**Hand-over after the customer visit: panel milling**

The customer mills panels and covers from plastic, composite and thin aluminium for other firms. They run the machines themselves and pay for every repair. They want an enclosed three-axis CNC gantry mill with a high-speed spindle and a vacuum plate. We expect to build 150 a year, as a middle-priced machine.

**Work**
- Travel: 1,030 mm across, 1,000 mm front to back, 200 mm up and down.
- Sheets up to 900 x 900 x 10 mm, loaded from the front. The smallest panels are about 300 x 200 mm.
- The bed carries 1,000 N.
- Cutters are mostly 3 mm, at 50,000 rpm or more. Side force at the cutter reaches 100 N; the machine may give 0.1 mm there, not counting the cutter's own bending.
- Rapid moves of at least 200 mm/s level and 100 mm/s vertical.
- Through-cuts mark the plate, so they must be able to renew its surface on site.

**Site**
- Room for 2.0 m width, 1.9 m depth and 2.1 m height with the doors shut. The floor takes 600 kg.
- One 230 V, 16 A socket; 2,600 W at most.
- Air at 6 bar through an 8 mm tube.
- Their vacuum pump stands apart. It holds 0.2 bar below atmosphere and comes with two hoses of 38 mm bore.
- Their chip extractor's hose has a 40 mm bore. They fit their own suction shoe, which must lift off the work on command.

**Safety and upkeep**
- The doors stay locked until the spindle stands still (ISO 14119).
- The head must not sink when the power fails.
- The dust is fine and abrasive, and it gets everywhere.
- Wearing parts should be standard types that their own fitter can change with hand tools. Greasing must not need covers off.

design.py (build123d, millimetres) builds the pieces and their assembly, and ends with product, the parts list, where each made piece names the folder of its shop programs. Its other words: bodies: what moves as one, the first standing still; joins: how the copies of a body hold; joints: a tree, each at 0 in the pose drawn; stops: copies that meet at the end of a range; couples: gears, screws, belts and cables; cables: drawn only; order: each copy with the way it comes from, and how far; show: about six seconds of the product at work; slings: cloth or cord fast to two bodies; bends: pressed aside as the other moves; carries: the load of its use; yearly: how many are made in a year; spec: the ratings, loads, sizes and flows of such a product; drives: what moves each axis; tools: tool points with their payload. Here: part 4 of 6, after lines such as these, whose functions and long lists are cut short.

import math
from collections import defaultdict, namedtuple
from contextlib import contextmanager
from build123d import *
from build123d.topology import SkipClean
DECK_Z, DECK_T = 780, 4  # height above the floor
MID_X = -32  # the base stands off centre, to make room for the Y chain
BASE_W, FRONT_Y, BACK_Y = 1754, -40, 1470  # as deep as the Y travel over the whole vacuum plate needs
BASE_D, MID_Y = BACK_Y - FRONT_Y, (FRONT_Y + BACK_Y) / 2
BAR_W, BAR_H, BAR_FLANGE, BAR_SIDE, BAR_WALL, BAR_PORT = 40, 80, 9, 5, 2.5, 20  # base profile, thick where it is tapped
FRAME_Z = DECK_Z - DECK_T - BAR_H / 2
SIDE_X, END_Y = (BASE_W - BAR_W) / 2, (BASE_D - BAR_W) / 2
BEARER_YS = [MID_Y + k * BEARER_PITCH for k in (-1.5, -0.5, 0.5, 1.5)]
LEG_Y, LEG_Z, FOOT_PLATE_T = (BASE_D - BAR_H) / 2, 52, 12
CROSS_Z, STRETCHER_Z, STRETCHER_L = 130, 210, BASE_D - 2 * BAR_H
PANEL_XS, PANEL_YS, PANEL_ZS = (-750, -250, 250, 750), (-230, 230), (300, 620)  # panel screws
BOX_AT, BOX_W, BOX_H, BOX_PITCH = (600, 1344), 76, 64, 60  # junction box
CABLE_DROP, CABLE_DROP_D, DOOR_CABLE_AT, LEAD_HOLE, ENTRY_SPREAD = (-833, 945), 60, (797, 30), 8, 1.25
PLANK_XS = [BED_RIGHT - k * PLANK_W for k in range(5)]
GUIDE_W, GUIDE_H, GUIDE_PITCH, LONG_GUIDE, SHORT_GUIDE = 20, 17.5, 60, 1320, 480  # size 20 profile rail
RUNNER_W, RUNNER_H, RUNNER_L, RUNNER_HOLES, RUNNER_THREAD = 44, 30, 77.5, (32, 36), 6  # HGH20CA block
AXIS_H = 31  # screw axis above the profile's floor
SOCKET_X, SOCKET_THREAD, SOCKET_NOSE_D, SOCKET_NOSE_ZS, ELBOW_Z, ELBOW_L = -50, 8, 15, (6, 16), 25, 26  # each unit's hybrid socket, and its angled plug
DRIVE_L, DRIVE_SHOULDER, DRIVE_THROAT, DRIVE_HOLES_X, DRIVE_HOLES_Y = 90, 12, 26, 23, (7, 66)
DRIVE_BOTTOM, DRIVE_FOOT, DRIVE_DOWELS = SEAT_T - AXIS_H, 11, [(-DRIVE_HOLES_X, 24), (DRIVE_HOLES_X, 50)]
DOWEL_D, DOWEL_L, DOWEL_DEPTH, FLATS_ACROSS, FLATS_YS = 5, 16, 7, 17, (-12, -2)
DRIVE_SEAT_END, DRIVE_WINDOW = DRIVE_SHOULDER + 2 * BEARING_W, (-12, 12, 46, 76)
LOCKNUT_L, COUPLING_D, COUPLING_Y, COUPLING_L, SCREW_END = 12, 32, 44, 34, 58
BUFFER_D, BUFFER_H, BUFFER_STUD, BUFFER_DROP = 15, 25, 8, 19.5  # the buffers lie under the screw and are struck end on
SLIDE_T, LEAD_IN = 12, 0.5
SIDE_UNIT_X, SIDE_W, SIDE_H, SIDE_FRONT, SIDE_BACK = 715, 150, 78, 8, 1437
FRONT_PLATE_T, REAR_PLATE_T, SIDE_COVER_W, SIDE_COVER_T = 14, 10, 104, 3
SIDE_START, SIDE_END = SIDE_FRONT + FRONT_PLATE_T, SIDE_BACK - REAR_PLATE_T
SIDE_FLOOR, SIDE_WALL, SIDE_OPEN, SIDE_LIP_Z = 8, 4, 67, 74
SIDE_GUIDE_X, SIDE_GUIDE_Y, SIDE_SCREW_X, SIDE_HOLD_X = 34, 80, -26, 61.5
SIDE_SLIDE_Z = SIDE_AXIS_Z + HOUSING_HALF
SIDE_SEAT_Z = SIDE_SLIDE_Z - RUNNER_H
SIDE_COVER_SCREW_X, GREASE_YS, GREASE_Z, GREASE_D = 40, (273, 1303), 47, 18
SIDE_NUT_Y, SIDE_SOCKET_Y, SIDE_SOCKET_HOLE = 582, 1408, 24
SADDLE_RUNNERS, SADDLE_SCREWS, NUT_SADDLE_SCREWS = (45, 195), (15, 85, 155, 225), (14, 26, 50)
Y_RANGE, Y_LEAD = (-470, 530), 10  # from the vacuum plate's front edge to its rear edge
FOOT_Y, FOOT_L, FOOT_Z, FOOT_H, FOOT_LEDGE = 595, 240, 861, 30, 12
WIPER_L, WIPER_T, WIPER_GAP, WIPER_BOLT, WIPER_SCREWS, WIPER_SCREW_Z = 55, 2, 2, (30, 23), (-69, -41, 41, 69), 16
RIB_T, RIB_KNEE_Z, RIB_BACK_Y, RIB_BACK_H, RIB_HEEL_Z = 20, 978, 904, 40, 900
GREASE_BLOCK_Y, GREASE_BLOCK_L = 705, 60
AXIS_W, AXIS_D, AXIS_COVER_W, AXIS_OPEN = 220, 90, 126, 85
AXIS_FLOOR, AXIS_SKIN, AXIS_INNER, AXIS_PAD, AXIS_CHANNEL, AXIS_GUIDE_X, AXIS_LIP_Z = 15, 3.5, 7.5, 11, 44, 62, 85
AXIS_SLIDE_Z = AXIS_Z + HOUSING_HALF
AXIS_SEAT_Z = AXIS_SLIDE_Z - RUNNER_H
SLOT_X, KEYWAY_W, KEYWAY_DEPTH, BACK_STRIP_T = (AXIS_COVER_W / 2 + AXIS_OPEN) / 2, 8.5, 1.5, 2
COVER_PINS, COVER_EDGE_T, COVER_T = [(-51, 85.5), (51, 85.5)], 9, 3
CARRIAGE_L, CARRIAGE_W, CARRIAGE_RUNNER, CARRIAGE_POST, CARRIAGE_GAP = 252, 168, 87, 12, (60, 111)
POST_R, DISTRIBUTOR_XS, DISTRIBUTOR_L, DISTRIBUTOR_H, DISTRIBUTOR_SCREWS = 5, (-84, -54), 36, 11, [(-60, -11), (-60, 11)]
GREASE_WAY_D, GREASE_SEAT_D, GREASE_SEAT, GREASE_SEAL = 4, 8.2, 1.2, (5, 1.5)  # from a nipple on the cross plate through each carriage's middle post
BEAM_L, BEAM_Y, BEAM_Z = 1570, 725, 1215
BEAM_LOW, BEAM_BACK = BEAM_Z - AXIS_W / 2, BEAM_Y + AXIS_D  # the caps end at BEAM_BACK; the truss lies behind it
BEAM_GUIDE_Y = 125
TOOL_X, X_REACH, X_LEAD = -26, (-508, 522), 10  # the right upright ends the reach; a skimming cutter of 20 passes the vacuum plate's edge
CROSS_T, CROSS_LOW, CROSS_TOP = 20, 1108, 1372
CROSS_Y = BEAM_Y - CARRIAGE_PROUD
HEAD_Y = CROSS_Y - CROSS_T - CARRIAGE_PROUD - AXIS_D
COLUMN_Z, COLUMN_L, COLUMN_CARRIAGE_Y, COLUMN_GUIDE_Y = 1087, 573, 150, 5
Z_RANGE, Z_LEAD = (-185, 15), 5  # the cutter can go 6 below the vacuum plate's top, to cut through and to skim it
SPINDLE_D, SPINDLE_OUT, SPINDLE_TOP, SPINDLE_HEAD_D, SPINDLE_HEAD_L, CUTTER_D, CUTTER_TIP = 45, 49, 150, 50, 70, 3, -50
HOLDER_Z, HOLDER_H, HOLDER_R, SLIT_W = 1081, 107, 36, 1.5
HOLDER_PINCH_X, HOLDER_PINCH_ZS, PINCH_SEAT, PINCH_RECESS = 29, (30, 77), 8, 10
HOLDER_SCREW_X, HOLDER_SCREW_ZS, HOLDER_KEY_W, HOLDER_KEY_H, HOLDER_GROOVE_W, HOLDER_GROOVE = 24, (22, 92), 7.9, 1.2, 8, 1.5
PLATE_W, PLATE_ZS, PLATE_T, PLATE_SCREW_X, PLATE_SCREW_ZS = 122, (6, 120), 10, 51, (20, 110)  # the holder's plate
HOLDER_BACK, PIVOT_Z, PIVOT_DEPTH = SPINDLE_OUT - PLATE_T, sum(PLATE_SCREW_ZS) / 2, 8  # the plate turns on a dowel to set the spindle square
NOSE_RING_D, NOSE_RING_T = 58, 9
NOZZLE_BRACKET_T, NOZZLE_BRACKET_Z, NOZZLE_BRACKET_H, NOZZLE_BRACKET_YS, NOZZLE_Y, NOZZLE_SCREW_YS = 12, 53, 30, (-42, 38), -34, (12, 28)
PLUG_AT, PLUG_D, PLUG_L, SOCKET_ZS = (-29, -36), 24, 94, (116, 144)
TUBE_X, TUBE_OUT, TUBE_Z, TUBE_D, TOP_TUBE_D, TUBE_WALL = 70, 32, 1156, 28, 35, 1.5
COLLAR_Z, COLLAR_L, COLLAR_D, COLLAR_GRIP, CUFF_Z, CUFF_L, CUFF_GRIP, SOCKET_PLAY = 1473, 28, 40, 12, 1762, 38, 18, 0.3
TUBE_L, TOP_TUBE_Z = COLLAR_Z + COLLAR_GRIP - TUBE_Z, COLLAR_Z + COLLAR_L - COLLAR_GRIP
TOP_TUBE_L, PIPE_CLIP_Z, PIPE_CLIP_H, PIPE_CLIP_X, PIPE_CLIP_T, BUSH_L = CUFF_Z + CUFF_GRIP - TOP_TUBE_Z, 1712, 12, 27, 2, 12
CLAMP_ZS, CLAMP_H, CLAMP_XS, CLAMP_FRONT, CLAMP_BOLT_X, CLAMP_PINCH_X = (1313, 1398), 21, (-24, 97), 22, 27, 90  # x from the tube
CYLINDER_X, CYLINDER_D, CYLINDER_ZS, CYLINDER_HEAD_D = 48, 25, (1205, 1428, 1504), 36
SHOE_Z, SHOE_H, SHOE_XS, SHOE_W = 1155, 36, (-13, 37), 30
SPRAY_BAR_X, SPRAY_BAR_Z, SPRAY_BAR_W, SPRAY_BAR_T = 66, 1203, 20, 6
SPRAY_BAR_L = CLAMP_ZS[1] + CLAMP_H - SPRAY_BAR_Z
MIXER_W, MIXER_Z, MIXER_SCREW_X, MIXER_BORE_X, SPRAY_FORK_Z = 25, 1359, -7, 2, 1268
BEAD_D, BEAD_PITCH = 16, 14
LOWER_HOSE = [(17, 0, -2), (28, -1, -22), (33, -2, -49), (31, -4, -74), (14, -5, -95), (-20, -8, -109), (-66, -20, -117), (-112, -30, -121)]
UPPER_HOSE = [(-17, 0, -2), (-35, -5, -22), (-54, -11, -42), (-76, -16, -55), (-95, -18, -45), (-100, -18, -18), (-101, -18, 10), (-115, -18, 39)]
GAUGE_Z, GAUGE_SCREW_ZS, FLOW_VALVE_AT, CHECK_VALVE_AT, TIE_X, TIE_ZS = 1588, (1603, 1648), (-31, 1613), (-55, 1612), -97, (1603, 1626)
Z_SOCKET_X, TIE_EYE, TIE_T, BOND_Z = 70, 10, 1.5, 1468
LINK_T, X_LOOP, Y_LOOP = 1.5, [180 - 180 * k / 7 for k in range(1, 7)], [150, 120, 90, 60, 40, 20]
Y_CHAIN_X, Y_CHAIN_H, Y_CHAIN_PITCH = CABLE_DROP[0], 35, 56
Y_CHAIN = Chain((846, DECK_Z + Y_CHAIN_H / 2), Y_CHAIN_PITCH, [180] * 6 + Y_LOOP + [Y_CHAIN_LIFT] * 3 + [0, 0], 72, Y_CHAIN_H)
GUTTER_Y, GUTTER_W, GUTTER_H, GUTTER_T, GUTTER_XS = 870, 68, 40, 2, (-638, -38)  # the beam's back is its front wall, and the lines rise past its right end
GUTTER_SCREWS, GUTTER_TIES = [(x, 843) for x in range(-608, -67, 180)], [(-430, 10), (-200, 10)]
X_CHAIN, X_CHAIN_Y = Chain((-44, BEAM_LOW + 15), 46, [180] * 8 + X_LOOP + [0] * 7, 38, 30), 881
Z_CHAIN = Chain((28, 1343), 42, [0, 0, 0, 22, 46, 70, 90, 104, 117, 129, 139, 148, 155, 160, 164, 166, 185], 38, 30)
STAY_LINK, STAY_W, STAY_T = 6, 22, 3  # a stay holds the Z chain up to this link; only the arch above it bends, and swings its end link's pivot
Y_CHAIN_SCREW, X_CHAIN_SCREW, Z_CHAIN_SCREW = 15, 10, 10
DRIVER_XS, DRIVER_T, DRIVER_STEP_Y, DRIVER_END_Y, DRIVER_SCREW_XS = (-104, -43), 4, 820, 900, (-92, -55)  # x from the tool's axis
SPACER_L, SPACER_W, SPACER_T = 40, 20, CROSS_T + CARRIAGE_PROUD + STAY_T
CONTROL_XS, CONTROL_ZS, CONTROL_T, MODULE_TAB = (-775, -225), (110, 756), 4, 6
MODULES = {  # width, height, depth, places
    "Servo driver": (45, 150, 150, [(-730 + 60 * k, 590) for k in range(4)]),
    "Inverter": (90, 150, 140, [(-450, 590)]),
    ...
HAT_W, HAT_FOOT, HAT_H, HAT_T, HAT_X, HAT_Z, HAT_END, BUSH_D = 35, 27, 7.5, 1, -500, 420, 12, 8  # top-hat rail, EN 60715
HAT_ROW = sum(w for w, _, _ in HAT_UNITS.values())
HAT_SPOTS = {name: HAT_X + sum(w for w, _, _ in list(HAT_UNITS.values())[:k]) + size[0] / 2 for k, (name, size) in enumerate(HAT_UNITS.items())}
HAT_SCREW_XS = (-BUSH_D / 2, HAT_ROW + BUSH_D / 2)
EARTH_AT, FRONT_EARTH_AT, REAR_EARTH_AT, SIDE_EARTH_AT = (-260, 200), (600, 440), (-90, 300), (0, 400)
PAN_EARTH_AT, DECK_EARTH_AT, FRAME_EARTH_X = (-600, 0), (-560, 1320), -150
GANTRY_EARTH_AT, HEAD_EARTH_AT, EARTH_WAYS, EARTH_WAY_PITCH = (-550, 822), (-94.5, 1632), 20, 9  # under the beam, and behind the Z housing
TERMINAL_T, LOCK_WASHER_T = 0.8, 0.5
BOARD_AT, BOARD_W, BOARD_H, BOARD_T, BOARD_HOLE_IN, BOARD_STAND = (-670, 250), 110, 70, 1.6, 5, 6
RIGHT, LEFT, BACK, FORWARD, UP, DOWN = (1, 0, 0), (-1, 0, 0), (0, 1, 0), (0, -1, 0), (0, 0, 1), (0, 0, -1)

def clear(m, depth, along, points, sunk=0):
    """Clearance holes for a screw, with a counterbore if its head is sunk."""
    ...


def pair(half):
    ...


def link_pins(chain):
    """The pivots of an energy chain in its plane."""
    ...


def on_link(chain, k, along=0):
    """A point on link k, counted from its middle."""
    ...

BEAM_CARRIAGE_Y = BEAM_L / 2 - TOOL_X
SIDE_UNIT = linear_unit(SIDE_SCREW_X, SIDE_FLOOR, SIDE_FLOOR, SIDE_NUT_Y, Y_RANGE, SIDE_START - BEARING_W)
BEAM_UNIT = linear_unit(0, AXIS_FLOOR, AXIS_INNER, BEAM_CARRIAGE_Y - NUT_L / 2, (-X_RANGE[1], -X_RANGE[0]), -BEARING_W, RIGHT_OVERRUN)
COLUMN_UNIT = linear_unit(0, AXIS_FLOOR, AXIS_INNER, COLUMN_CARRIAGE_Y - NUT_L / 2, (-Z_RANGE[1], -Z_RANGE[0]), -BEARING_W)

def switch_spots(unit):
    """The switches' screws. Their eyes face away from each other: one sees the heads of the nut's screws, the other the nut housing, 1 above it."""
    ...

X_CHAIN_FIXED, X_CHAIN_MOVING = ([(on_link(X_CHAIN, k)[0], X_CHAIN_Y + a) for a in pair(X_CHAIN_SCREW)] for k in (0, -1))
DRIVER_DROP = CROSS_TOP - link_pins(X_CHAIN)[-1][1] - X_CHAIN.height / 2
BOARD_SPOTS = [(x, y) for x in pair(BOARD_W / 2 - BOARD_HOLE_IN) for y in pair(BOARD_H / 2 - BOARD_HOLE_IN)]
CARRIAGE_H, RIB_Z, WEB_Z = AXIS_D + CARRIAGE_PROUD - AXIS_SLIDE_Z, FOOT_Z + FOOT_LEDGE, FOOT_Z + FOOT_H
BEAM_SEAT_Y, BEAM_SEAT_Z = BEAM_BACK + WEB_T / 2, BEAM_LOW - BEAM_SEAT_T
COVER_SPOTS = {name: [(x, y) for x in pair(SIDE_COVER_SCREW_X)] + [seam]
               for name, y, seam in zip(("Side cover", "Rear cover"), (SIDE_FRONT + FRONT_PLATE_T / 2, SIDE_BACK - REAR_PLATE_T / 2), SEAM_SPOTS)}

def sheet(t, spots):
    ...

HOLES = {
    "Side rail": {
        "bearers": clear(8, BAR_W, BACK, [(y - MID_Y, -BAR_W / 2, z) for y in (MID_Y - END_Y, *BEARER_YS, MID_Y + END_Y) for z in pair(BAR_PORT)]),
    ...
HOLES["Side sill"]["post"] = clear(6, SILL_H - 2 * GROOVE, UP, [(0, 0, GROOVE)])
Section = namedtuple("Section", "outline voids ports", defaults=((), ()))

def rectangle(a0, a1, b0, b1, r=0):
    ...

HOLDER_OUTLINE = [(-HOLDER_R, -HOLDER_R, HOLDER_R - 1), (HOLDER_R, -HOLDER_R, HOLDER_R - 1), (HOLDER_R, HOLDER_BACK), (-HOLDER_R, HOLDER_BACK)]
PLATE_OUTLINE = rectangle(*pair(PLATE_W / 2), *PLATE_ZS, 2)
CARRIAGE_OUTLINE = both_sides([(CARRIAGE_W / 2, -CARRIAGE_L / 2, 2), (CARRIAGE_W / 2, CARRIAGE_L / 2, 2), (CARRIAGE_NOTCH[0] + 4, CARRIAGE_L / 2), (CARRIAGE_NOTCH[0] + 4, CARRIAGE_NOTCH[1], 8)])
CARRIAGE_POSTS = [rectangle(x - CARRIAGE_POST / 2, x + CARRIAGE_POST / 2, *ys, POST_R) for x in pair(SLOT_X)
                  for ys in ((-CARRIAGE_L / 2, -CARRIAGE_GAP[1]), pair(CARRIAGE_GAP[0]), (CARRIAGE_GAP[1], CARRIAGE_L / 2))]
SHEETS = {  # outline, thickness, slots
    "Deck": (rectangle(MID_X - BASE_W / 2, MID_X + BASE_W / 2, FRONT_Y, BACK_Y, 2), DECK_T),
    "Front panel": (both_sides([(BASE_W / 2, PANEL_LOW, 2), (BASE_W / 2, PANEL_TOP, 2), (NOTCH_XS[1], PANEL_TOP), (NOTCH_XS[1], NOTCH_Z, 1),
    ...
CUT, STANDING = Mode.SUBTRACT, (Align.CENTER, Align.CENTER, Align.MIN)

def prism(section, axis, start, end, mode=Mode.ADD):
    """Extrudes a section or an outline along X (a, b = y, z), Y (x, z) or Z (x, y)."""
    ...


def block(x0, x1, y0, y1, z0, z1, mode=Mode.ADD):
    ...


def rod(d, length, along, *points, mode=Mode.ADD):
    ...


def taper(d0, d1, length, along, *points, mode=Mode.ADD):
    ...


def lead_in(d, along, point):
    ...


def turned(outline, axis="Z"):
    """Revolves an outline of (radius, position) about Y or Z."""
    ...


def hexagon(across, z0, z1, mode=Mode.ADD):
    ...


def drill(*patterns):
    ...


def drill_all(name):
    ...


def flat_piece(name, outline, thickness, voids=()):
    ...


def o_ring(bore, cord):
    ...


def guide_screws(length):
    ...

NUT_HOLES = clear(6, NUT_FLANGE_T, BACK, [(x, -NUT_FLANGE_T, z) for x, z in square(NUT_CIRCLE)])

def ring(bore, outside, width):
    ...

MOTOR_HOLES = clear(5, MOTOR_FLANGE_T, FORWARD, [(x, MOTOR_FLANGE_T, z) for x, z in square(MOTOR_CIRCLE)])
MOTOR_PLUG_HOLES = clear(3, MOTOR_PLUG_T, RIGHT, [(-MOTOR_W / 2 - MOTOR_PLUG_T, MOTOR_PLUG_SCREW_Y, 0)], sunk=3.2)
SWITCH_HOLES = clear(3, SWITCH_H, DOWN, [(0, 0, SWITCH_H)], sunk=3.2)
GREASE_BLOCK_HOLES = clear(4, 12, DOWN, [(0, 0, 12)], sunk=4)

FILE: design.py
def make_carriage():
    with BuildPart() as piece:
        prism(CARRIAGE_OUTLINE, "Z", 0, SLIDE_T)
        for post in CARRIAGE_POSTS:
            prism(post, "Z", SLIDE_T, CARRIAGE_H)
        drill_all("Carriage")
    return piece.part


DISTRIBUTOR_HOLES = clear(4, DISTRIBUTOR_H, UP, sheet(-DISTRIBUTOR_H, DISTRIBUTOR_SCREWS), sunk=4.2)


def make_grease_distributor():
    """It hangs under the carriage's grease way, and meters the grease to the four blocks and the nut."""
    with BuildPart() as piece:
        prism(rectangle(*DISTRIBUTOR_XS, *pair(DISTRIBUTOR_L / 2), 1), "Z", -DISTRIBUTOR_H, 0)
        rod(GREASE_WAY_D, 5, DOWN, (-SLOT_X, 0, 0), mode=CUT)
        drill(DISTRIBUTOR_HOLES)
    return piece.part


def make_grease_seal():
    return o_ring(*GREASE_SEAL)


def make_grease_nipple():
    with BuildPart() as piece:  # DIN 71412 A
        turned([(0, -5.5), (4, -5.5), (4, 3), (2.4, 4), (2.4, 6), (3.25, 7.5), (2, 10), (0, 10)])
        hexagon(9, 0, 3)
    return piece.part


def make_cross_plate():
    return flat_piece("Cross plate", rectangle(*pair(CARRIAGE_L / 2), 0, CROSS_TOP - CROSS_LOW), CROSS_T)


def make_chain_driver():
    t, step, end, low = DRIVER_T, DRIVER_STEP_Y - CROSS_Y, DRIVER_END_Y - CROSS_Y, -DRIVER_DROP
    with BuildPart() as piece:
        prism([(-CROSS_T, 0), (step, 0, t), (step, low, 2 * t), (end, low), (end, low + t), (step + t, low + t, t), (step + t, t, 2 * t), (-CROSS_T, t)], "X", *DRIVER_XS)
        drill_all("Chain driver")
    return piece.part

def make_chain_spacer():
    return flat_piece("Chain spacer", rectangle(*pair(SPACER_L / 2), *pair(SPACER_W / 2), 3), SPACER_T)


def make_chain_stay():
    return flat_piece("Chain stay", *SHEETS["Chain stay"])


def chain_holes(chain, k):
    """The two fixing holes of a link: in its outer crossbar, or, on the Z chain, in a side plate."""
    if chain is Z_CHAIN:
        return clear(4, LINK_T, UP, [(*on_link(chain, k, a), chain.width - LINK_T) for a in pair(Z_CHAIN_SCREW)])
    (x, y), out, screw = on_link(chain, k), 1 if k else -1, X_CHAIN_SCREW if chain is X_CHAIN else Y_CHAIN_SCREW
    return clear(4, LINK_T, (0, out, 0), [(x, y + out * (chain.height / 2 - LINK_T), chain.width / 2 + a) for a in pair(screw)])


def energy_chain(chain):
    """Side plates and crossbars of all links as one bending strand"""
    p, h, last = chain.pitch, chain.height / 2, len(chain.headings) - 1
    links = [Location((*pin, 0), heading) for pin, heading in zip(link_pins(chain), chain.headings)]
    plate = [(-6, 9 - h), (2, -h), (p - 2, -h), (p + 6, 9 - h), (p + 6, h - 9), (p - 2, h), (2, h), (-6, h - 9)]
    with BuildPart() as piece:
        with BuildSketch(Plane.XY, Plane.XY.offset(chain.width - LINK_T)):
            with Locations(*links):
                Polygon(*plate, align=None)
            with Locations(*links[1:]):
                Circle(2.5, mode=CUT)
        extrude(amount=LINK_T)
        with BuildSketch():
            with Locations(*[link * Pos(p / 2, h - LINK_T / 2) for link in links], *[link * Pos(p / 2, LINK_T / 2 - h) for link in links[1:last]]):
                Rectangle(p / 2, LINK_T)
        extrude(amount=chain.width)
        for holes in [chain_holes(chain, k) for k in ((0, STAY_LINK, -1) if chain is Z_CHAIN else (0, -1))]:
            drill(holes)
            if chain is Z_CHAIN:
                rod(9, LINK_T, UP, *[(x, y, 0) for x, y, _ in holes.points], mode=CUT)
    return piece.part


def make_y_energy_chain():
    return energy_chain(Y_CHAIN)


def make_x_energy_chain():
    return energy_chain(X_CHAIN)


def make_z_energy_chain():
    return energy_chain(Z_CHAIN)


# ---------------------------------------------------------------- Head
def make_holder_plate():
    """Its four screws are reached from the front, beside the spindle."""
    with BuildPart() as piece:
        prism(PLATE_OUTLINE, "Y", HOLDER_BACK, SPINDLE_OUT)
        block(*pair(HOLDER_GROOVE_W / 2), HOLDER_BACK, HOLDER_BACK + HOLDER_GROOVE, *PLATE_ZS, CUT)
        drill_all("Holder plate")
    return piece.part


def make_spindle_holder():
    """A slit clamp for the 45 mm spindle; its key lies in the plate's groove."""
    with BuildPart() as piece:
        prism(HOLDER_OUTLINE, "Z", 0, HOLDER_H)
        rod(SPINDLE_D, HOLDER_H, UP, (0, 0, 0), mode=CUT)
        lead_in(SPINDLE_D, DOWN, (0, 0, HOLDER_H))
        block(0, HOLDER_R, *pair(SLIT_W / 2), 0, HOLDER_H, CUT)
        for z in HOLDER_PINCH_ZS:
            rod(PINCH_RECESS, HOLDER_R, FORWARD, (HOLDER_PINCH_X, -PINCH_SEAT, z), mode=CUT)
            block(HOLDER_PINCH_X, HOLDER_R, -HOLDER_R, -PINCH_SEAT, z - PINCH_RECESS / 2, z + PINCH_RECESS / 2, CUT)
        block(*pair(HOLDER_KEY_W / 2), HOLDER_BACK, HOLDER_BACK + HOLDER_KEY_H, 0, HOLDER_H)
        drill_all("Spindle holder")
    return piece.part


def make_spindle():
    with BuildPart() as piece:
        turned([(7, -24), (10, -24), (SPINDLE_D / 2 - 0.01, -NOSE_RING_T - 2), (SPINDLE_D / 2 - 0.01, SPINDLE_TOP), (0, SPINDLE_TOP), (0, 130), (7, 130)])
    return piece.part


def make_spindle_shaft():
    with BuildPart() as piece:
        turned([(CUTTER_D / 2, -30), (5, -30), (6.97, -27), (6.97, 129.9), (0, 129.9), (0, -12), (CUTTER_D / 2, -12)])
    return piece.part


def make_spindle_head():
    """The tool-release cylinder, with its air fitting."""
    top = SPINDLE_TOP + SPINDLE_HEAD_L
    with BuildPart() as piece:
        turned([(0, SPINDLE_TOP), (SPINDLE_HEAD_D / 2, SPINDLE_TOP), (SPINDLE_HEAD_D / 2, top, 2), (7, top), (7, top + 12), (5, top + 12), (5, top + 21), (0, top + 21)])
    return piece.part


def make_spindle_socket():
    with BuildPart() as piece:
        prism(rectangle(-47, -9, -50, -6, 4), "Z", *SOCKET_ZS)
        rod(SPINDLE_D - 0.02, SPINDLE_TOP, UP, (0, 0, 0), mode=CUT)
    return piece.part


def make_spindle_plug():
    r = PLUG_D / 2
    with BuildPart() as piece:
        turned([(0, 0), (r, 0), (r, 42), (r - 1, 42), (r - 1, 45), (r + 0.5, 45), (r + 0.5, PLUG_L - 14), (r - 1, PLUG_L - 14), (r - 1, PLUG_L, 2), (0, PLUG_L)])
    return piece.part


def make_cutter():
    with BuildPart() as piece:
        rod(CUTTER_D, 38, UP, (0, 0, 0))
        block(0.3, CUTTER_D, 0, CUTTER_D, 0, 10, CUT)  # the flute
    return piece.part


def make_nose_ring():
    with BuildPart() as piece:
        turned([(SPINDLE_D / 2, 0), (NOSE_RING_D / 2 - 1, 0), (NOSE_RING_D / 2, 1), (NOSE_RING_D / 2, NOSE_RING_T), (SPINDLE_D / 2, NOSE_RING_T)])
        drill_all("Nose ring")
    return piece.part


def make_nozzle_bracket():
    with BuildPart() as piece:
        block(-NOZZLE_BRACKET_T, 0, *NOZZLE_BRACKET_YS, 0, NOZZLE_BRACKET_H)
        drill_all("Nozzle bracket")
    return piece.part


def make_air_nozzle():
    with BuildPart() as piece:
        turned([(1, -90), (3, -90), (5, -82), (9, -80, 2), (9, -68, 2), (4, -66), (4, -30), (6, -30), (6, 0), (3, 0), (3, 9), (1, 9)])
    return piece.part


def make_nozzle_elbow():
    with BuildPart() as piece:
        turned([(0, -6), (3, -6), (3, 0), (5, 0), (5, 16, 2), (0, 16)])
        rod(9.5, 14, LEFT, (0, 0, 9))
        rod(3, 15, UP, (0, 0, -6), mode=CUT)
        rod(6, 14, LEFT, (0, 0, 9), mode=CUT)
    return piece.part


def make_tube_clamp():
    with BuildPart() as piece:
        prism(rectangle(*CLAMP_XS, -CLAMP_FRONT, TUBE_OUT, 2), "Z", 0, CLAMP_H)
        for x, d in ((0, TUBE_D), (CYLINDER_X, CYLINDER_D)):
            rod(d, CLAMP_H, UP, (x, 0, 0), mode=CUT)
        block(0, CLAMP_XS[1], *pair(SLIT_W / 2), 0, CLAMP_H, CUT)
        drill_all("Tube clamp")
    return piece.part


def make_lower_tube():
    return ring(TUBE_D - 2 * TUBE_WALL, TUBE_D, TUBE_L)


def make_upper_tube():
    return ring(TOP_TUBE_D - 2 * TUBE_WALL, TOP_TUBE_D, TOP_TUBE_L)


def socket(d, z, way, depth):
    """A sliding seat for a tube, from its mouth inward."""
    r = (d + SOCKET_PLAY) / 2
    return [(r + LEAD_IN, z), (r, z + way * LEAD_IN), (r, z + way * depth)]


COLLAR_OUTLINE = [(COLLAR_D / 2, 0), (COLLAR_D / 2, COLLAR_L), *socket(TOP_TUBE_D, COLLAR_L, -1, COLLAR_GRIP), (TUBE_D / 2 - TUBE_WALL, COLLAR_L - COLLAR_GRIP),
                  (TUBE_D / 2 - TUBE_WALL, COLLAR_GRIP), *socket(TUBE_D, 0, 1, COLLAR_GRIP)[::-1]]


def make_tube_collar():
    """It is caught between the two clamped tubes."""
    with BuildPart() as piece:
        turned(COLLAR_OUTLINE)
    return piece.part


def make_hose_cuff():
    """Rubber, stretched by 2 over the tube; the extractor's hose goes on here."""
    grip, bore = (TOP_TUBE_D - 2) / 2, TOP_TUBE_D / 2 - TUBE_WALL
    with BuildPart() as piece:
        turned([(grip, 0), (COLLAR_D / 2, 0), (COLLAR_D / 2, CUFF_L), (bore, CUFF_L), (bore, CUFF_GRIP), (grip, CUFF_GRIP)])
    return piece.part


PIPE_CLIP_HOLES = clear(4, PIPE_CLIP_T, BACK, [(PIPE_CLIP_X, TUBE_OUT - BUSH_L - PIPE_CLIP_T, PIPE_CLIP_H / 2)])


def make_pipe_clip():
    """A P-clip; it holds the upper tube to the Z unit's cap, and earths it."""
    with BuildPart() as piece:
        rod(TOP_TUBE_D + 2, PIPE_CLIP_H, UP, (0, 0, 0))
        block(0, PIPE_CLIP_X + 7, TUBE_OUT - BUSH_L - PIPE_CLIP_T, TUBE_OUT - BUSH_L, 0, PIPE_CLIP_H)
        rod(TOP_TUBE_D, PIPE_CLIP_H, UP, (0, 0, 0), mode=CUT)
        drill(PIPE_CLIP_HOLES)
    return piece.part


def make_lift_cylinder():
    """It lifts the dust shoe, which isn't fitted; its rod is locked at home, and drawn in one piece with it"""
    low, neck, top = (z - SHOE_Z - SHOE_H for z in CYLINDER_ZS)
    with BuildPart() as piece:
        turned([(0, -12), (4, -12), (4, 0), (5, 0), (5, low), (CYLINDER_D / 2, low), (CYLINDER_D / 2, neck), (CYLINDER_HEAD_D / 2, neck), (CYLINDER_HEAD_D / 2, top, 2), (0, top)])
        with Locations((0, 0, neck)), PolarLocations(CYLINDER_HEAD_D / 2, 4):  # slots for its sensors
            Box(6, 4, top - neck, align=STANDING, mode=CUT)
    return piece.part


def make_shoe_carrier():
    with BuildPart() as piece:
        prism(rectangle(*SHOE_XS, *pair(SHOE_W / 2), 2), "Z", 0, SHOE_H)
        drill_all("Shoe carrier")
    return piece.part


def make_spray_bar():
    with BuildPart() as piece:
        block(*pair(SPRAY_BAR_W / 2), -SPRAY_BAR_T, 0, 0, SPRAY_BAR_L)
        drill_all("Spray bar")
    return piece.part


def make_mixing_block():
    with BuildPart() as piece:
        block(*pair(MIXER_W / 2), *pair(MIXER_W / 2), 0, MIXER_W)
        drill_all("Mixing block")
    return piece.part


def make_needle_valve():
    with BuildPart() as piece:
        turned([(2, -8), (4, -8), (4, 0), (5, 0), (5, 135), (6, 135), (6, 165), (2, 165)])
    return piece.part


def make_needle_valve_knob():
    with BuildPart() as piece:
        turned([(5, 97), (10, 97, 1.5), (10, 125, 1.5), (5, 125)])
    return piece.part


def make_spray_fork():
    rise = MIXER_Z - SPRAY_FORK_Z
    with BuildPart() as piece:
        block(-8.5, 8.5, -7, 7, -9, 7)
        rod(11, rise - 7, UP, (0, 0, 7))
        rod(8, 8, UP, (0, 0, rise))
        rod(4, rise + 10, UP, (0, 0, -2), mode=CUT)
        rod(6, 17, RIGHT, (-8.5, 0, -2), mode=CUT)
    return piece.part


def jointed_hose(points):
    """Ball-and-socket links along a bent line, ending in a nozzle; as one solid, without their bore"""
    line = Edge.make_spline([Vector(p) for p in points])
    count = math.ceil(line.length / BEAD_PITCH)
    way = math.copysign(1, points[0][0])
    with BuildPart() as piece:
        rod(6, 12, (way, 0, 0), (3 * way, 0, -2))
        with Locations(*[Plane(line @ (k / count), z_dir=line % (k / count)) for k in range(count + 1)]):
            Sphere(BEAD_D / 2)
        taper(12, 5, 32, line % 1, line @ 1)
    return piece.part


def make_lower_spray_hose():
    return jointed_hose(LOWER_HOSE)


def make_upper_spray_hose():
    return jointed_hose(UPPER_HOSE)


GAUGE_HOLES = clear(4, 4, BACK, [(0, -4, z - GAUGE_Z) for z in GAUGE_SCREW_ZS])
FLOW_VALVE_HOLES, CHECK_VALVE_HOLES = (clear(3, 16, BACK, [(0, -16, z)]) for z in (-14, 0))
TIE_HOLES = clear(3, TIE_T, BACK, [(0, -TIE_T, TIE_EYE)])


def make_pressure_switch():
    with BuildPart() as piece:
        prism(rectangle(-10, 10, 0, 72, 3), "Y", -4, 0)
        prism(rectangle(7, 49, 0, 103, 6), "Y", -28, 0)
        rod(28, 8, FORWARD, (29, -28, 29))  # setting knob
        rod(12, 5, BACK, (29, -28, 87), mode=CUT)  # socket
        block(18, 43, -28, -27.3, 54, 73, CUT)  # display
        drill(GAUGE_HOLES)
    return piece.part


def make_flow_valve():
    with BuildPart() as piece:
        block(-9, 9, -16, 0, -19, 19)
        for z in (-19, 10):
            block(-14, 14, -16, 0, z, z + 9)
        rod(9, 24, UP, (0, -8, 19))
        rod(5, 8, BACK, (0, -16, 3), mode=CUT)
        drill(FLOW_VALVE_HOLES)
    return piece.part


def make_flow_valve_knob():
    with BuildPart() as piece:
        rod(15, 10, FORWARD, (0, -16, 3))
        rod(5, 6, BACK, (0, -16, 3))
    return piece.part


def make_check_valve():
    with BuildPart() as piece:
        prism(rectangle(-6, 6, -17, 17, 2), "Y", -16, 0)
        drill(CHECK_VALVE_HOLES)
    return piece.part


def make_cable_tie():
    with BuildPart() as piece:
        prism(Section(rectangle(-20, 34, -42, 0, 12), [rectangle(-18.5, 32.5, -40.5, -1.5, 10.5)]), "Z", -2.5, 2.5)
        block(-6, 6, -TIE_T, 0, 0, TIE_EYE + 6)
        drill(TIE_HOLES)
    return piece.part


# ---------------------------------------------------------------- Standard parts
KEY = {"cap": {3: 2.5, 4: 3, 5: 4, 6: 5}, "button": {3: 2, 4: 2.5, 5: 3, 6: 4, 8: 5}}
STANDARD = {"cap": "ISO4762", "button": "ISO7380", "countersunk": "ISO10642", "set": "ISO4026"}


def make_screw(kind, m, length):
    r, tip = m / 2, 0.11 * m
    cap, button = {3: 5.5, 4: 7, 5: 8.5, 6: 10}.get(m, 13) / 2, (1.9 if m < 6 else 1.75) * m / 2
    head = {"cap": [(r, 0), (cap, 0), (cap, 0.9 * m), (0.9 * cap, m), (0, m)],
            "button": [(r, 0), (button, 0), (button, 0.08 * m), (0.8 * button, 0.33 * m), (0.41 * button, 0.55 * m), (0, 0.55 * m)],
            "countersunk": [(r, -0.62 * m), (1.12 * m, 0), (0, 0)],
            "set": [(r, 0), (0, 0)]}[kind]
    top = head[-1][1]
    with BuildPart() as piece:
        turned([(0, -length), (r - tip, -length), (r, tip - length), *head])
        hexagon(m / 2 if kind == "set" else KEY["cap" if kind == "cap" else "button"][m], top - (0.55 if kind == "cap" else 0.4) * m, top, CUT)
    return piece.part


def nut(m, across, height, insert=0):
    with BuildPart() as piece:
        hexagon(across, 0, height)
        if insert:
            taper(0.94 * across, 0.8 * across, insert, UP, (0, 0, height))
        rod(m, height + insert, UP, (0, 0, 0), mode=CUT)
    return piece.part


def make_nut_m3():
    return nut(3, 5.5, 2.4, 1.6)


def make_nut_m4():
    return nut(4, 7, 3.2, 1.8)


def make_nut_m5():
    return nut(5, 8, 4.7, 1.5)


def make_washer_m5():
    return ring(5.3, 10, 1)


def make_nut_m12():
    return nut(12, 18, 10.8)


def make_cover_pin():
    with BuildPart() as piece:
        turned([(0, 0), (1.6, 0), (2, 0.4), (2, 15.6), (1.6, 16), (0, 16)])
    return piece.part


# ---------------------------------------------------------------- Where each copy stands, in the order of assembly
# Screws in the linear units, the gantry and the head are set with medium thread locker; all through screws have self-locking nuts.
PLACES, BODIES, JOINS, STEPS, SCREWS = defaultdict(list), defaultdict(list, frame=[]), [], [[]], {}
HERE = Location()


def toward(place, way):
    return [round(v, 6) for v in (place * Pos(*way)).position - place.position]


def facing(point, way):
    return Plane(point, z_dir=way).location


def upright(x, y, z):
    """A sheet that stands across the machine, its top face toward the front."""
    return Plane((x, y, z), x_dir=RIGHT, z_dir=FORWARD).location


def copies(name, body, *places):
    first = len(PLACES[name]) + 1
    PLACES[name] += places
    names = [f"{name}-{first + k}" for k in range(len(places))]
    BODIES[body] += names
    return names


def step(names, way=None, travel=0, **more):
    STEPS[-1].append({"put": names, **({"from": list(way), "travel": travel} if way else {}), **more})
    return names


def put(name, body, way, travel, *places):
    return step(copies(name, body, *places), way, travel)


def join(how, names, other):
    JOINS.extend([name, other, how] for name in names)


def screws(kind, m, length, body, holes, *places, travel=0, aside=None):
    """A screw in each hole of a pattern, on each of the places, which all face the same way."""
    name = f"{kind.capitalize()} screw M{m}x{length}"
    SCREWS[name] = (kind, m, length)
    out = -Vector(holes.along)
    seats = [place * facing(Vector(p) - out * holes.head_depth, out) for place in places for p in holes.points]
    way, travel = toward(places[0], out), travel or length + holes.head_depth + 2
    if aside:
        return step(copies(name, body, *seats), path=[[travel * v for v in way], aside])
    return put(name, body, way, travel, *seats)


@contextmanager
def built_aside(name, way=None, travel=0, **more):
    STEPS.append([])
    yield
    steps = STEPS.pop()
    STEPS[-1].append({"group": name, "steps": steps})
    step([f"@{name}"], way, travel, **more)


EARTHS = defaultdict(list)


def earth_stack(at, washers, body="frame"):
    """A ring terminal on a toothed washer, which bites through the coating; gives the place above them."""
    put("Lock washer", body, toward(at, UP), 20, at)
    put("Earth terminal", body, toward(at, UP), 20, at * Pos(0, 0, LOCK_WASHER_T))
    EARTHS[body].append(at * Pos(0, 12, LOCK_WASHER_T + 4))
    if washers > 1:
        put("Lock washer", body, toward(at, UP), 20, at * Pos(0, 0, LOCK_WASHER_T + TERMINAL_T))
    return at * Pos(0, 0, washers * LOCK_WASHER_T + TERMINAL_T)


def earth_screw(at, body="frame"):
    screws("button", 4, 6, body, clear(4, 1, DOWN, [(0, 0, 0)]), earth_stack(at, 2, body))


def earth_stud(outside, t):
    screws("button", 4, 10, "frame", clear(4, t, DOWN, [(0, 0, 0)]), outside)
    put("Nut M4", "frame", toward(outside, DOWN), 20, earth_stack(outside * facing((0, 0, -t), DOWN), 1))


def trestle(side):
    """A side rail on two legs."""
    x, turn = MID_X + side * SIDE_X, Rot(0, 0, 90 * side)
    rail, legs = Pos(x, MID_Y, FRAME_Z) * turn, [Pos(x, MID_Y - LEG_Y, LEG_Z), Pos(x, MID_Y + LEG_Y, LEG_Z) * Rot(0, 0, 180)]
    plates = [leg * Pos(0, 0, -FOOT_PLATE_T) for leg in legs]
    put("Side rail", "frame", None, 0, rail)
    put("Leg", "frame", DOWN, 30, *legs)
    screws("button", 8, 25, "frame", HOLES["Side rail"]["legs"], rail)
    put("Side stretcher", "frame", (side, 0, 0), 60, Pos(x, MID_Y, STRETCHER_Z) * turn)
    for leg in legs:
        screws("button", 8, 25, "frame", HOLES["Leg"]["side stretcher"], leg)
    put("Foot plate", "frame", DOWN, 30, *plates)
    screws("button", 8, 30, "frame", HOLES["Foot plate"]["bolts"], *plates)
    for k, plate in enumerate(plates):
        with built_aside(f"foot {side} {k}", DOWN, 40):
            put("Levelling foot", "frame", None, 0, plate * Pos(0, 0, FOOT_PLATE_T - LEG_Z))
            put("Nut M12", "frame", UP, 50, plate * Pos(0, 0, -10.8))
    return rail


def bolt_trestle(side, rail):
    screws("button", 8, 60, "frame", HOLES["Side rail"]["bearers"], rail)
    spots = [(MID_X + side * BASE_W / 2, MID_Y + y, CROSS_Z + z) for y in pair(END_Y) for z in pair(BAR_PORT)]
    screws("button", 8, 60, "frame", clear(8, BAR_W, (-side, 0, 0), spots), HERE)


def build_base():
    with built_aside("left trestle"):
        rail = trestle(-1)
    put("Bearer", "frame", RIGHT, 30, *[Pos(MID_X, y, FRAME_Z) for y in BEARER_YS])
    put("Front bearer", "frame", RIGHT, 30, Pos(MID_X, MID_Y - END_Y, FRAME_Z))
    put("Rear bearer", "frame", RIGHT, 30, Pos(MID_X, MID_Y + END_Y, FRAME_Z))
    put("Cross stretcher", "frame", RIGHT, 30, *[Pos(MID_X, MID_Y + y, CROSS_Z) for y in pair(END_Y)])
    bolt_trestle(-1, rail)
    with built_aside("right trestle", RIGHT, 60):
        rail = trestle(1)
    bolt_trestle(1, rail)

    plate = upright(MID_X, BACK_Y - BAR_W, 0)
    board = plate * Pos(*BOARD_AT, CONTROL_T + BOARD_STAND)
    with built_aside("controls", FORWARD, 60):
        put("Control plate", "frame", None, 0, plate)
        for name, (_, h, _, spots) in MODULES.items():
            places = [plate * Pos(*spot, CONTROL_T) for spot in spots]
            put(name, "frame", FORWARD, 30, *places)
            screws("button", 4, 6, "frame", clear(4, 2, DOWN, sheet(2, [(0, y) for y in pair(h / 2 + MODULE_TAB)])), *places)
        hat = plate * Pos(HAT_X, HAT_Z, CONTROL_T)
        put("Top hat rail", "frame", FORWARD, 20, hat)
        for name, x in HAT_SPOTS.items():  # slid on from the end; a bush on each screw of the rail is their end stop
            put(name, "frame", RIGHT, HAT_ROW + 2 * HAT_END, plate * Pos(x, HAT_Z, CONTROL_T))
        put("Spacer bush", "frame", FORWARD, 130, *[hat * Pos(x, 0, HAT_T) for x in HAT_SCREW_XS])
        screws("button", 4, 20, "frame", clear(4, BUSH_L, DOWN, sheet(HAT_T + BUSH_L, [(x, 0) for x in HAT_SCREW_XS])), hat)
        earth_screw(plate * Pos(*EARTH_AT, CONTROL_T))
        put("Board spacer", "frame", FORWARD, 20, *[board * Pos(*spot, -BOARD_STAND) for spot in BOARD_SPOTS])
        put("Interface board", "frame", FORWARD, 20, board)
        screws("cap", 3, 12, "frame", HOLES["Interface board"]["screws"], board)
    for z, travel in ((CROSS_Z, 200), (FRAME_Z, 50)):
        screws("button", 4, 10, "frame", clear(4, CONTROL_T, DOWN, sheet(CONTROL_T, [(x, z) for x in PANEL_XS[:2]])), plate, travel=travel)
    earth_screw(facing((MID_X + FRAME_EARTH_X, MID_Y + END_Y, FRAME_Z - BAR_H / 2), DOWN) * Rot(0, 0, 180))

    deck = Pos(0, 0, DECK_Z - DECK_T)
    with built_aside("deck", UP, 30):
        put("Deck", "frame", None, 0, deck)
        earth_screw(deck * facing((*DECK_EARTH_AT, 0), DOWN))
    screws("countersunk", 4, 12, "frame", HOLES["Deck"]["screws"], deck)
    join("snap", put("Grommet", "frame", UP, 20, Pos(*DOOR_CABLE_AT, DECK_Z), Pos(*BOX_AT, DECK_Z)), "Deck-1")
    join("snap", put("Deck grommet", "frame", UP, 20, Pos(*CABLE_DROP, DECK_Z)), "Deck-1")
    planks = [Pos(x, 0, DECK_Z) for x in PLANK_XS]
    for name, plank in zip(["Bed plank"] * 4 + ["Edge plank"], planks):
        put(name, "frame", UP, 30, plank)
    screws("countersunk", 6, 25, "frame", HOLES["Bed plank"]["bolts"], *planks[:4], travel=40)
    screws("countersunk", 6, 25, "frame", HOLES["Edge plank"]["bolts"], planks[4], travel=40)


def fit_stops(unit, at, body):
    up, stop = toward(at, UP), at * Pos(unit.x, unit.stop, unit.floor)
    switches = [at * Pos(*p) * Rot(0, 0, turn) for p, turn in zip(switch_spots(unit), (180, 0))]
    put("Stop block", body, up, 20, stop)
    screws("cap", 5, 25, body, HOLES["Stop block"]["bolts"], stop)
    put("Buffer", body, toward(at, BACK), BUFFER_STUD + 2, stop * facing((0, 0, AXIS_H - BUFFER_DROP), BACK))
    put("Limit switch", body, up, 20, *switches)
    screws("cap", 3, 10, body, SWITCH_HOLES, *switches)


def cast_seat(name, body, at, housing):
    join("glue", step(copies(name, body, at), in_place="poured"), housing)


def fit_guide(kind, length, at, x, y, z, runners, fixed, moving, housing):
    """The rail is pressed outward against its seat's shoulder; the fittings of its two blocks face each other."""
    rail, about = at * Pos(x, y, z), Rot(0, 0, 180)
    cast_seat(f"{kind} rail seat", fixed, rail if x > 0 else rail * Pos(0, length, 0) * about, housing)
    put(f"{kind} guide rail", fixed, toward(at, UP), 90, rail)
    screws("cap", 5, 20, fixed, guide_screws(length), rail)
    put("Guide block", moving, toward(at, FORWARD), runners[1] + RUNNER_L, at * Pos(x, runners[0], z), at * Pos(x, runners[1], z) * about)


def fit_socket(body, at):
    put("Unit socket", body, toward(at, UP), SOCKET_THREAD + 4, at)


COUPLES, MOTORS, MOTOR_PLACES = [], {}, {}


def fit_drive(axis, name, unit, at, fixed, moving, lead, sense, housing):
    """Ball screw, nut, bearings, coupling and motor, built on the bench and lowered into the profile; two dowels take the thrust."""
    spin, out, back = f"{name} screw", toward(at, BACK), toward(at, FORWARD)
    drive, nut_at = (at * Pos(unit.x, y, unit.floor + AXIS_H) for y in (unit.drive, unit.nut))
    on_axis = lambda y: drive * facing((0, y, 0), BACK)
    motor, kind = drive * Pos(0, DRIVE_L, 0), "Brake servo" if axis == "Z" else "Servo"
    if axis == "Z":
        motor *= Rot(0, 180, 0)  # its plug lies on the side of the cap's socket
    MOTOR_PLACES[name] = motor
    cast_seat("Drive seat", fixed, drive, housing)
    with built_aside(f"{name} drive", toward(at, UP), 100):
        shaft, ball_nut = step(copies(f"{axis} ball screw", spin, drive) + copies(f"Ball nut {lead}", moving, nut_at))
        put("Nut housing", moving, out, unit.drive - unit.nut + 70, nut_at)
        screws("cap", 6, 20, moving, NUT_HOLES, nut_at)
        drive_block, = put("Drive block", fixed, out, 70, drive)
        join("press", put("Dowel pin", fixed, toward(at, DOWN), DOWEL_L, *[drive * facing((*spot, DRIVE_BOTTOM + DOWEL_DEPTH), DOWN) for spot in DRIVE_DOWELS]), drive_block)
        step(copies("Fixed bearing outer", fixed, on_axis(DRIVE_SHOULDER)) + copies("Fixed bearing inner", spin, on_axis(DRIVE_SHOULDER)), out, 90)
        put("Bearing retainer", fixed, out, 70, drive * Plane((0, DRIVE_SEAT_END, 0), x_dir=RIGHT, z_dir=BACK).location)
        screws("cap", 4, 35, fixed, HOLES["Drive block"]["retainer"], drive)
        put("Buffer", fixed, back, BUFFER_STUD + 2, drive * facing((0, 0, -BUFFER_DROP), FORWARD))
        put("Locknut", spin, out, 70, on_axis(DRIVE_SEAT_END))
        coupling, = put("Coupling", spin, out, 60, on_axis(COUPLING_Y))
        MOTORS[name] = step(copies(kind, fixed, motor) + copies(f"{kind} shaft", spin, motor), out, 40)
        screws("cap", 5, 16, fixed, MOTOR_HOLES, motor)
        put("Motor plug", fixed, toward(motor, LEFT), 10, motor)
        screws("cap", 3, 12, fixed, MOTOR_PLUG_HOLES, motor)
        far = on_axis(unit.far - unit.drive)
        _, inner = step(copies("End bearing outer", fixed, far) + copies("End bearing inner", spin, far), back, 20)
    screws("cap", 5, 20, fixed, HOLES["Drive block"]["bolts"], drive)
    join("clamp", [shaft, MOTORS[name][1]], coupling)  # by the coupling's own hub screws, through the block's window
    join("press", [inner], shaft)  # a k5 seat, drawn at its nominal size
    SPINS.append({"name": spin, "type": "hinge", "on": fixed, "moves": spin, "at": list(drive.position), "axis": out})
    COUPLES.append({"follows": spin, "drive": axis, "ratio": -sense * 360 / lead, "between": [shaft, ball_nut], "unit": True})


SPINS, BENDS = [], []


def side_unit(side):
    name, at = "left Y" if side < 0 else "right Y", Pos(side * SIDE_UNIT_X, 0, DECK_Z)
    slide, front, rear = at * Pos(0, FOOT_Y, SIDE_SLIDE_Z), at * Pos(0, SIDE_START, 0), at * Pos(0, SIDE_END, 0) * Rot(0, 0, 180)
    cover = at * Pos(0, 0, SIDE_H - SIDE_COVER_T)
    socket_at = at * Plane((SOCKET_X, SIDE_SOCKET_Y, 0), x_dir=FORWARD, z_dir=DOWN).location
    with built_aside(f"{name} housing", UP, 30):
        housing, = put("Side housing", "frame", None, 0, at)
        fit_socket("frame", socket_at)
    screws("cap", 6, 20, "frame", HOLES["Side housing"]["bolts"], at)
    step(copies("Unit plug", "frame", socket_at), path=[[0, 0, -80], [0, -300, 0]])  # in under the last bearer
    fit_stops(SIDE_UNIT, at, "frame")
    fit_guide("Long", LONG_GUIDE, at, SIDE_GUIDE_X, SIDE_GUIDE_Y, SIDE_SEAT_Z, [FOOT_Y + y for y in SADDLE_RUNNERS], "frame", "gantry", housing)
    fit_drive("Y", name, SIDE_UNIT, at, "frame", "gantry", Y_LEAD, 1, housing)
    saddle, = put("Saddle", "gantry", UP, 30, slide)
    screws("cap", 5, 12, "gantry", HOLES["Saddle"]["runners"], slide)
    nut_saddle, = put("Nut saddle", "gantry", UP, 30, slide)
    screws("cap", 5, 16, "gantry", HOLES["Nut saddle"]["housing"], slide)
    for kind, way, presser in (("Saddle lip", 1, saddle), ("Nut lip", -1, nut_saddle)):
        strip, = step(copies(kind, "frame", at * Pos(way * SIDE_OPEN, SIDE_START, SIDE_LIP_Z) * Rot(0, 90 - 90 * way, 0)), in_place="threaded")
        BENDS.append([strip, presser])
    for kind, way, plate in (("Front plate", FORWARD, front), ("Rear plate", BACK, rear)):
        put(kind, "frame", way, 20, plate)
        screws("button", 4, 25, "frame", HOLES[kind]["bolts"], plate)
        screws("button", 3, 20, "frame", HOLES[kind]["fin"], plate)
    for kind in COVER_SPOTS:
        put(kind, "frame", UP, 20, cover)
        screws("countersunk", 3, 8, "frame", HOLES[kind]["screws"], cover)
    for way in pair(1):
        join("snap", put("Grease plug", "frame", (way, 0, 0), 10, *[at * facing((way * SIDE_W / 2, y, GREASE_Z), (way, 0, 0)) for y in GREASE_YS]), housing)


def upright_frame(side):
    """Foot, wipers, ribs, web and the beam's seat on one side unit."""
    x = side * SIDE_UNIT_X
    foot = Pos(x, FOOT_Y, FOOT_Z)
    put("Gantry foot", "gantry", UP, 30, foot)
    screws("cap", 5, 12, "gantry", HOLES["Gantry foot"]["saddles"], foot)
    grease = foot * Pos(0, GREASE_BLOCK_Y - FOOT_Y, FOOT_H)
    put("Grease block", "gantry", UP, 20, grease)
    screws("cap", 4, 16, "gantry", GREASE_BLOCK_HOLES, grease)
    put("Web", "gantry", UP, 30, Pos(x, BEAM_BACK, WEB_Z))
    ribs = [(name, way, Pos(x + way * (SIDE_W - RIB_T) / 2, FOOT_Y, RIB_Z)) for name, way in (("Left rib", -1), ("Right rib", 1))]
    for name, way, at in ribs:
        put(name, "gantry", (way, 0, 0), 30, at)
        for holes in ("foot", "web"):
            screws("cap", 6, 25, "gantry", HOLES[name][holes], at)
    put("Beam seat", "gantry", UP, 30, Pos(x, BEAM_SEAT_Y, BEAM_SEAT_Z))
    for name, _, at in ribs:
        screws("cap", 6, 25, "gantry", HOLES[name]["seat"], at)
    for end in (foot, foot * Pos(0, FOOT_L, 0) * Rot(0, 0, 180)):
        out, plate = toward(end, FORWARD), end * upright(0, -WIPER_L - WIPER_T, 0)
        put("Wiper block", "gantry", out, 20, end)
        screws("cap", 5, 65, "gantry", HOLES["Wiper block"]["bolts"], end)
        put("Wiper", "gantry", out, 20, end * upright(0, -WIPER_L, 0))
        put("Wiper plate", "gantry", out, 20, plate)
        screws("button", 4, 12, "gantry", HOLES["Wiper plate"]["screws"], plate)

def fill_axis(axis, unit, at, length, guide, carriage_y, fixed, moving, lead, housing):
    """All that goes into the beam's or the Z unit's profile."""
    out, back, up = toward(at, BACK), toward(at, FORWARD), toward(at, UP)
    slide, far_end = at * Pos(0, carriage_y, AXIS_SLIDE_Z), at * Pos(0, length, 0)
    word = "Beam" if axis == "X" else "Z"
    fit_stops(unit, at, fixed)
    for x in pair(AXIS_GUIDE_X):
        fit_guide(*guide[:2], at, x, guide[2], AXIS_SEAT_Z, [carriage_y + y for y in pair(CARRIAGE_RUNNER)], fixed, moving, housing)
    fit_drive(axis, axis, unit, at, fixed, moving, lead, -1, housing)
    with built_aside(f"{word} carriage", up, 40):
        carriage, = put("Carriage", moving, None, 0, slide)
        put("Grease distributor", moving, toward(at, DOWN), 20, slide)
        screws("cap", 4, 16, moving, DISTRIBUTOR_HOLES, slide)
    put("Grease seal", moving, up, 10, slide * Pos(-SLOT_X, 0, CARRIAGE_H - GREASE_SEAT / 2))
    screws("cap", 5, 12, moving, HOLES["Carriage"]["runners"], slide)
    screws("cap", 5, 16, moving, HOLES["Carriage"]["housing"], slide)
    with built_aside(f"{word} motor cap", out, 90):
        cap, = put(f"{word} motor cap", fixed, None, 0, far_end)
        join("press", put("Cover pin", fixed, back, 20, *[far_end * facing((x, 8, z), FORWARD) for x, z in COVER_PINS]), cap)
    screws("cap", 6, 50, fixed, HOLES[f"{word} motor cap"]["bolts"], far_end)
    hole = HOLES[f"{word} motor cap"]["socket"]
    socket_at = far_end * Plane(hole.points[0], x_dir=RIGHT if axis == "X" else UP, z_dir=-Vector(hole.along)).location
    fit_socket(fixed, socket_at)
    put("Unit plug", fixed, toward(socket_at, UP), 20, socket_at)
    STEPS[-1].append({"put": copies(f"{word} cover", fixed, at), "path": [[12 * v for v in back], [30 * v for v in up]]})
    for x, way in ((AXIS_OPEN, 1), (AXIS_COVER_W / 2, -1), (-AXIS_COVER_W / 2, 1), (-AXIS_OPEN, -1)):
        strip, = step(copies(f"{word} lip", fixed, at * Pos(x, 0, AXIS_LIP_Z) * Rot(0, 90 - 90 * way, 0)), in_place="threaded")
        BENDS.append([strip, carriage])
    with built_aside(f"{word} bearing cap", back, 30):
        cap, = put("Bearing cap", fixed, None, 0, at)
        join("press", put("Cover pin", fixed, out, 20, *[at * facing((x, -8, z), BACK) for x, z in COVER_PINS]), cap)
    screws("cap", 6, 35, fixed, HOLES["Bearing cap"]["bolts"], at)


BEAM_AT = Plane((BEAM_L / 2, BEAM_BACK, BEAM_Z), x_dir=UP, z_dir=FORWARD).location
COLUMN_AT = Plane((TOOL_X, HEAD_Y, COLUMN_Z), x_dir=LEFT, z_dir=BACK).location
SPINDLE_AT = Pos(TOOL_X, HEAD_Y - SPINDLE_OUT, HOLDER_Z)
TUBE_AT = (TOOL_X + TUBE_X, HEAD_Y - TUBE_OUT)
MIXER_AT = (TUBE_AT[0] + SPRAY_BAR_X - MIXER_SCREW_X, TUBE_AT[1] - CLAMP_FRONT - SPRAY_BAR_T - MIXER_W / 2)


def build_gantry():
    for side in pair(1):
        side_unit(side)
        upright_frame(side)
    with built_aside("X unit", UP, 250):
        beam, = put("Beam", "gantry", None, 0, BEAM_AT)
        fill_axis("X", BEAM_UNIT, BEAM_AT, BEAM_L, ("Long", LONG_GUIDE, BEAM_GUIDE_Y), BEAM_CARRIAGE_Y, "gantry", "cross slide", X_LEAD, beam)
        join("snap", put("Beam plug", "gantry", UP, 10, *[BEAM_AT * facing(p, RIGHT) for p in HOLES["Beam"]["plugs"].points]), beam)
        for end in (BEAM_AT * upright(0, 0, 0), BEAM_AT * Pos(0, BEAM_L, 0) * Rot(0, 0, 180) * upright(0, 0, 0)):
            put("Truss cover", "gantry", toward(end, UP), 10, end)
            screws("button", 4, 10, "gantry", HOLES["Truss cover"]["screws"], end)
        earth_screw(Plane((*GANTRY_EARTH_AT, BEAM_LOW), x_dir=FORWARD, z_dir=DOWN).location, "gantry")
    seat_holes, seats = HOLES["Beam seat"]["beam"], [Pos(x, BEAM_SEAT_Y, BEAM_SEAT_Z) for x in pair(SIDE_UNIT_X)]
    for way in pair(1):  # in between the ribs, in front of the web and behind it
        screws("cap", 6, 20, "gantry", seat_holes._replace(points=[p for p in seat_holes.points if p[1] * way > 0]), *seats, aside=[0, way * FOOT_L, 0])
    gutter = Pos(0, GUTTER_Y, BEAM_LOW - GUTTER_T)
    put("Chain gutter", "gantry", DOWN, 50, gutter)
    screws("button", 5, 10, "gantry", HOLES["Chain gutter"]["screws"], gutter)
    screws("countersunk", 3, 8, "gantry", HOLES["Chain gutter"]["ties"], gutter, travel=50)
    put("Cable tie", "gantry", DOWN, 20, *[gutter * Plane((x + TIE_EYE, y, 0), x_dir=FORWARD, z_dir=LEFT).location for x, y in GUTTER_TIES])
    put("Nut M3", "gantry", DOWN, 20, *[gutter * facing((x, y, -TIE_T), DOWN) for x, y in GUTTER_TIES])

    cross = upright(TOOL_X, CROSS_Y, CROSS_LOW)
    with built_aside("Z unit", FORWARD, 60):
        column, = put("Z housing", "head", None, 0, COLUMN_AT)
        put("Groove strip", "head", DOWN, COLUMN_L + 10, *[COLUMN_AT * Pos(x, 0, 0) for x in pair(SLOT_X)])
        join("press", put("Dowel pin", "head", FORWARD, DOWEL_L, COLUMN_AT * Pos(0, HOLDER_Z + PIVOT_Z - COLUMN_Z, KEYWAY_DEPTH - PIVOT_DEPTH)), column)
        fill_axis("Z", COLUMN_UNIT, COLUMN_AT, COLUMN_L, ("Short", SHORT_GUIDE, COLUMN_GUIDE_Y), COLUMN_CARRIAGE_Y, "head", "cross slide", Z_LEAD, column)
        earth_screw(Plane((TOOL_X + HEAD_EARTH_AT[0], HEAD_Y + AXIS_D, HEAD_EARTH_AT[1]), x_dir=LEFT, z_dir=BACK).location, "head")
        earth_screw(Plane((TOOL_X, HEAD_Y + KEYWAY_DEPTH, BOND_Z), x_dir=LEFT, z_dir=FORWARD).location, "head")
        put("Cross plate", "cross slide", BACK, 30, cross)
        screws("cap", 6, 20, "cross slide", HOLES["Cross plate"]["Z carriage"], cross)
        for hole in (HOLES["Cross plate"][f"{axis} nipple"] for axis in "XZ"):
            put("Grease nipple", "cross slide", toward(cross, -Vector(hole.along)), 10, cross * facing(hole.points[0], -Vector(hole.along)))
    screws("cap", 6, 20, "cross slide", HOLES["Cross plate"]["X carriage"], cross)
    driver = Pos(TOOL_X, CROSS_Y, CROSS_TOP)
    put("Chain driver", "cross slide", UP, 30, driver)
    screws("button", 5, 12, "cross slide", HOLES["Chain driver"]["screws"], driver)

    y_chain = Plane.YZ.offset(Y_CHAIN_X - Y_CHAIN.width / 2).location
    x_chain, z_chain = upright(0, X_CHAIN_Y + X_CHAIN.width / 2, 0), upright(0, CROSS_Y + STAY_T + Z_CHAIN.width, 0)
    put("Y energy chain", "frame", LEFT, 100, y_chain)
    screws("button", 4, 6, "frame", chain_holes(Y_CHAIN, 0), y_chain)
    screws("button", 4, 8, "gantry", chain_holes(Y_CHAIN, -1), y_chain)
    step(copies("X energy chain", "gantry", x_chain), in_place="threaded")  # it is rolled out in the gutter and under the driver
    screws("button", 4, 10, "gantry", chain_holes(X_CHAIN, 0), x_chain)
    put("Nut M4", "gantry", DOWN, 20, *[facing((x, y, BEAM_LOW - GUTTER_T), DOWN) for x, y in X_CHAIN_FIXED])
    screws("button", 4, 6, "cross slide", chain_holes(X_CHAIN, -1), x_chain)
    x, z = on_link(Z_CHAIN, -1)
    put("Chain spacer", "head", BACK, 30, upright(x, CROSS_Y + STAY_T, z) * Rot(0, 0, Z_CHAIN.headings[-1]))
    with built_aside("Z chain", BACK, 50):
        put("Chain stay", "cross slide", None, 0, upright(0, CROSS_Y + STAY_T, 0))
        put("Z energy chain", "cross slide", BACK, 20, z_chain)
        screws("button", 4, 6, "cross slide", chain_holes(Z_CHAIN, STAY_LINK), z_chain)
    screws("button", 4, 12, "cross slide", chain_holes(Z_CHAIN, 0), z_chain)
    screws("cap", 4, 40, "head", chain_holes(Z_CHAIN, -1), z_chain)
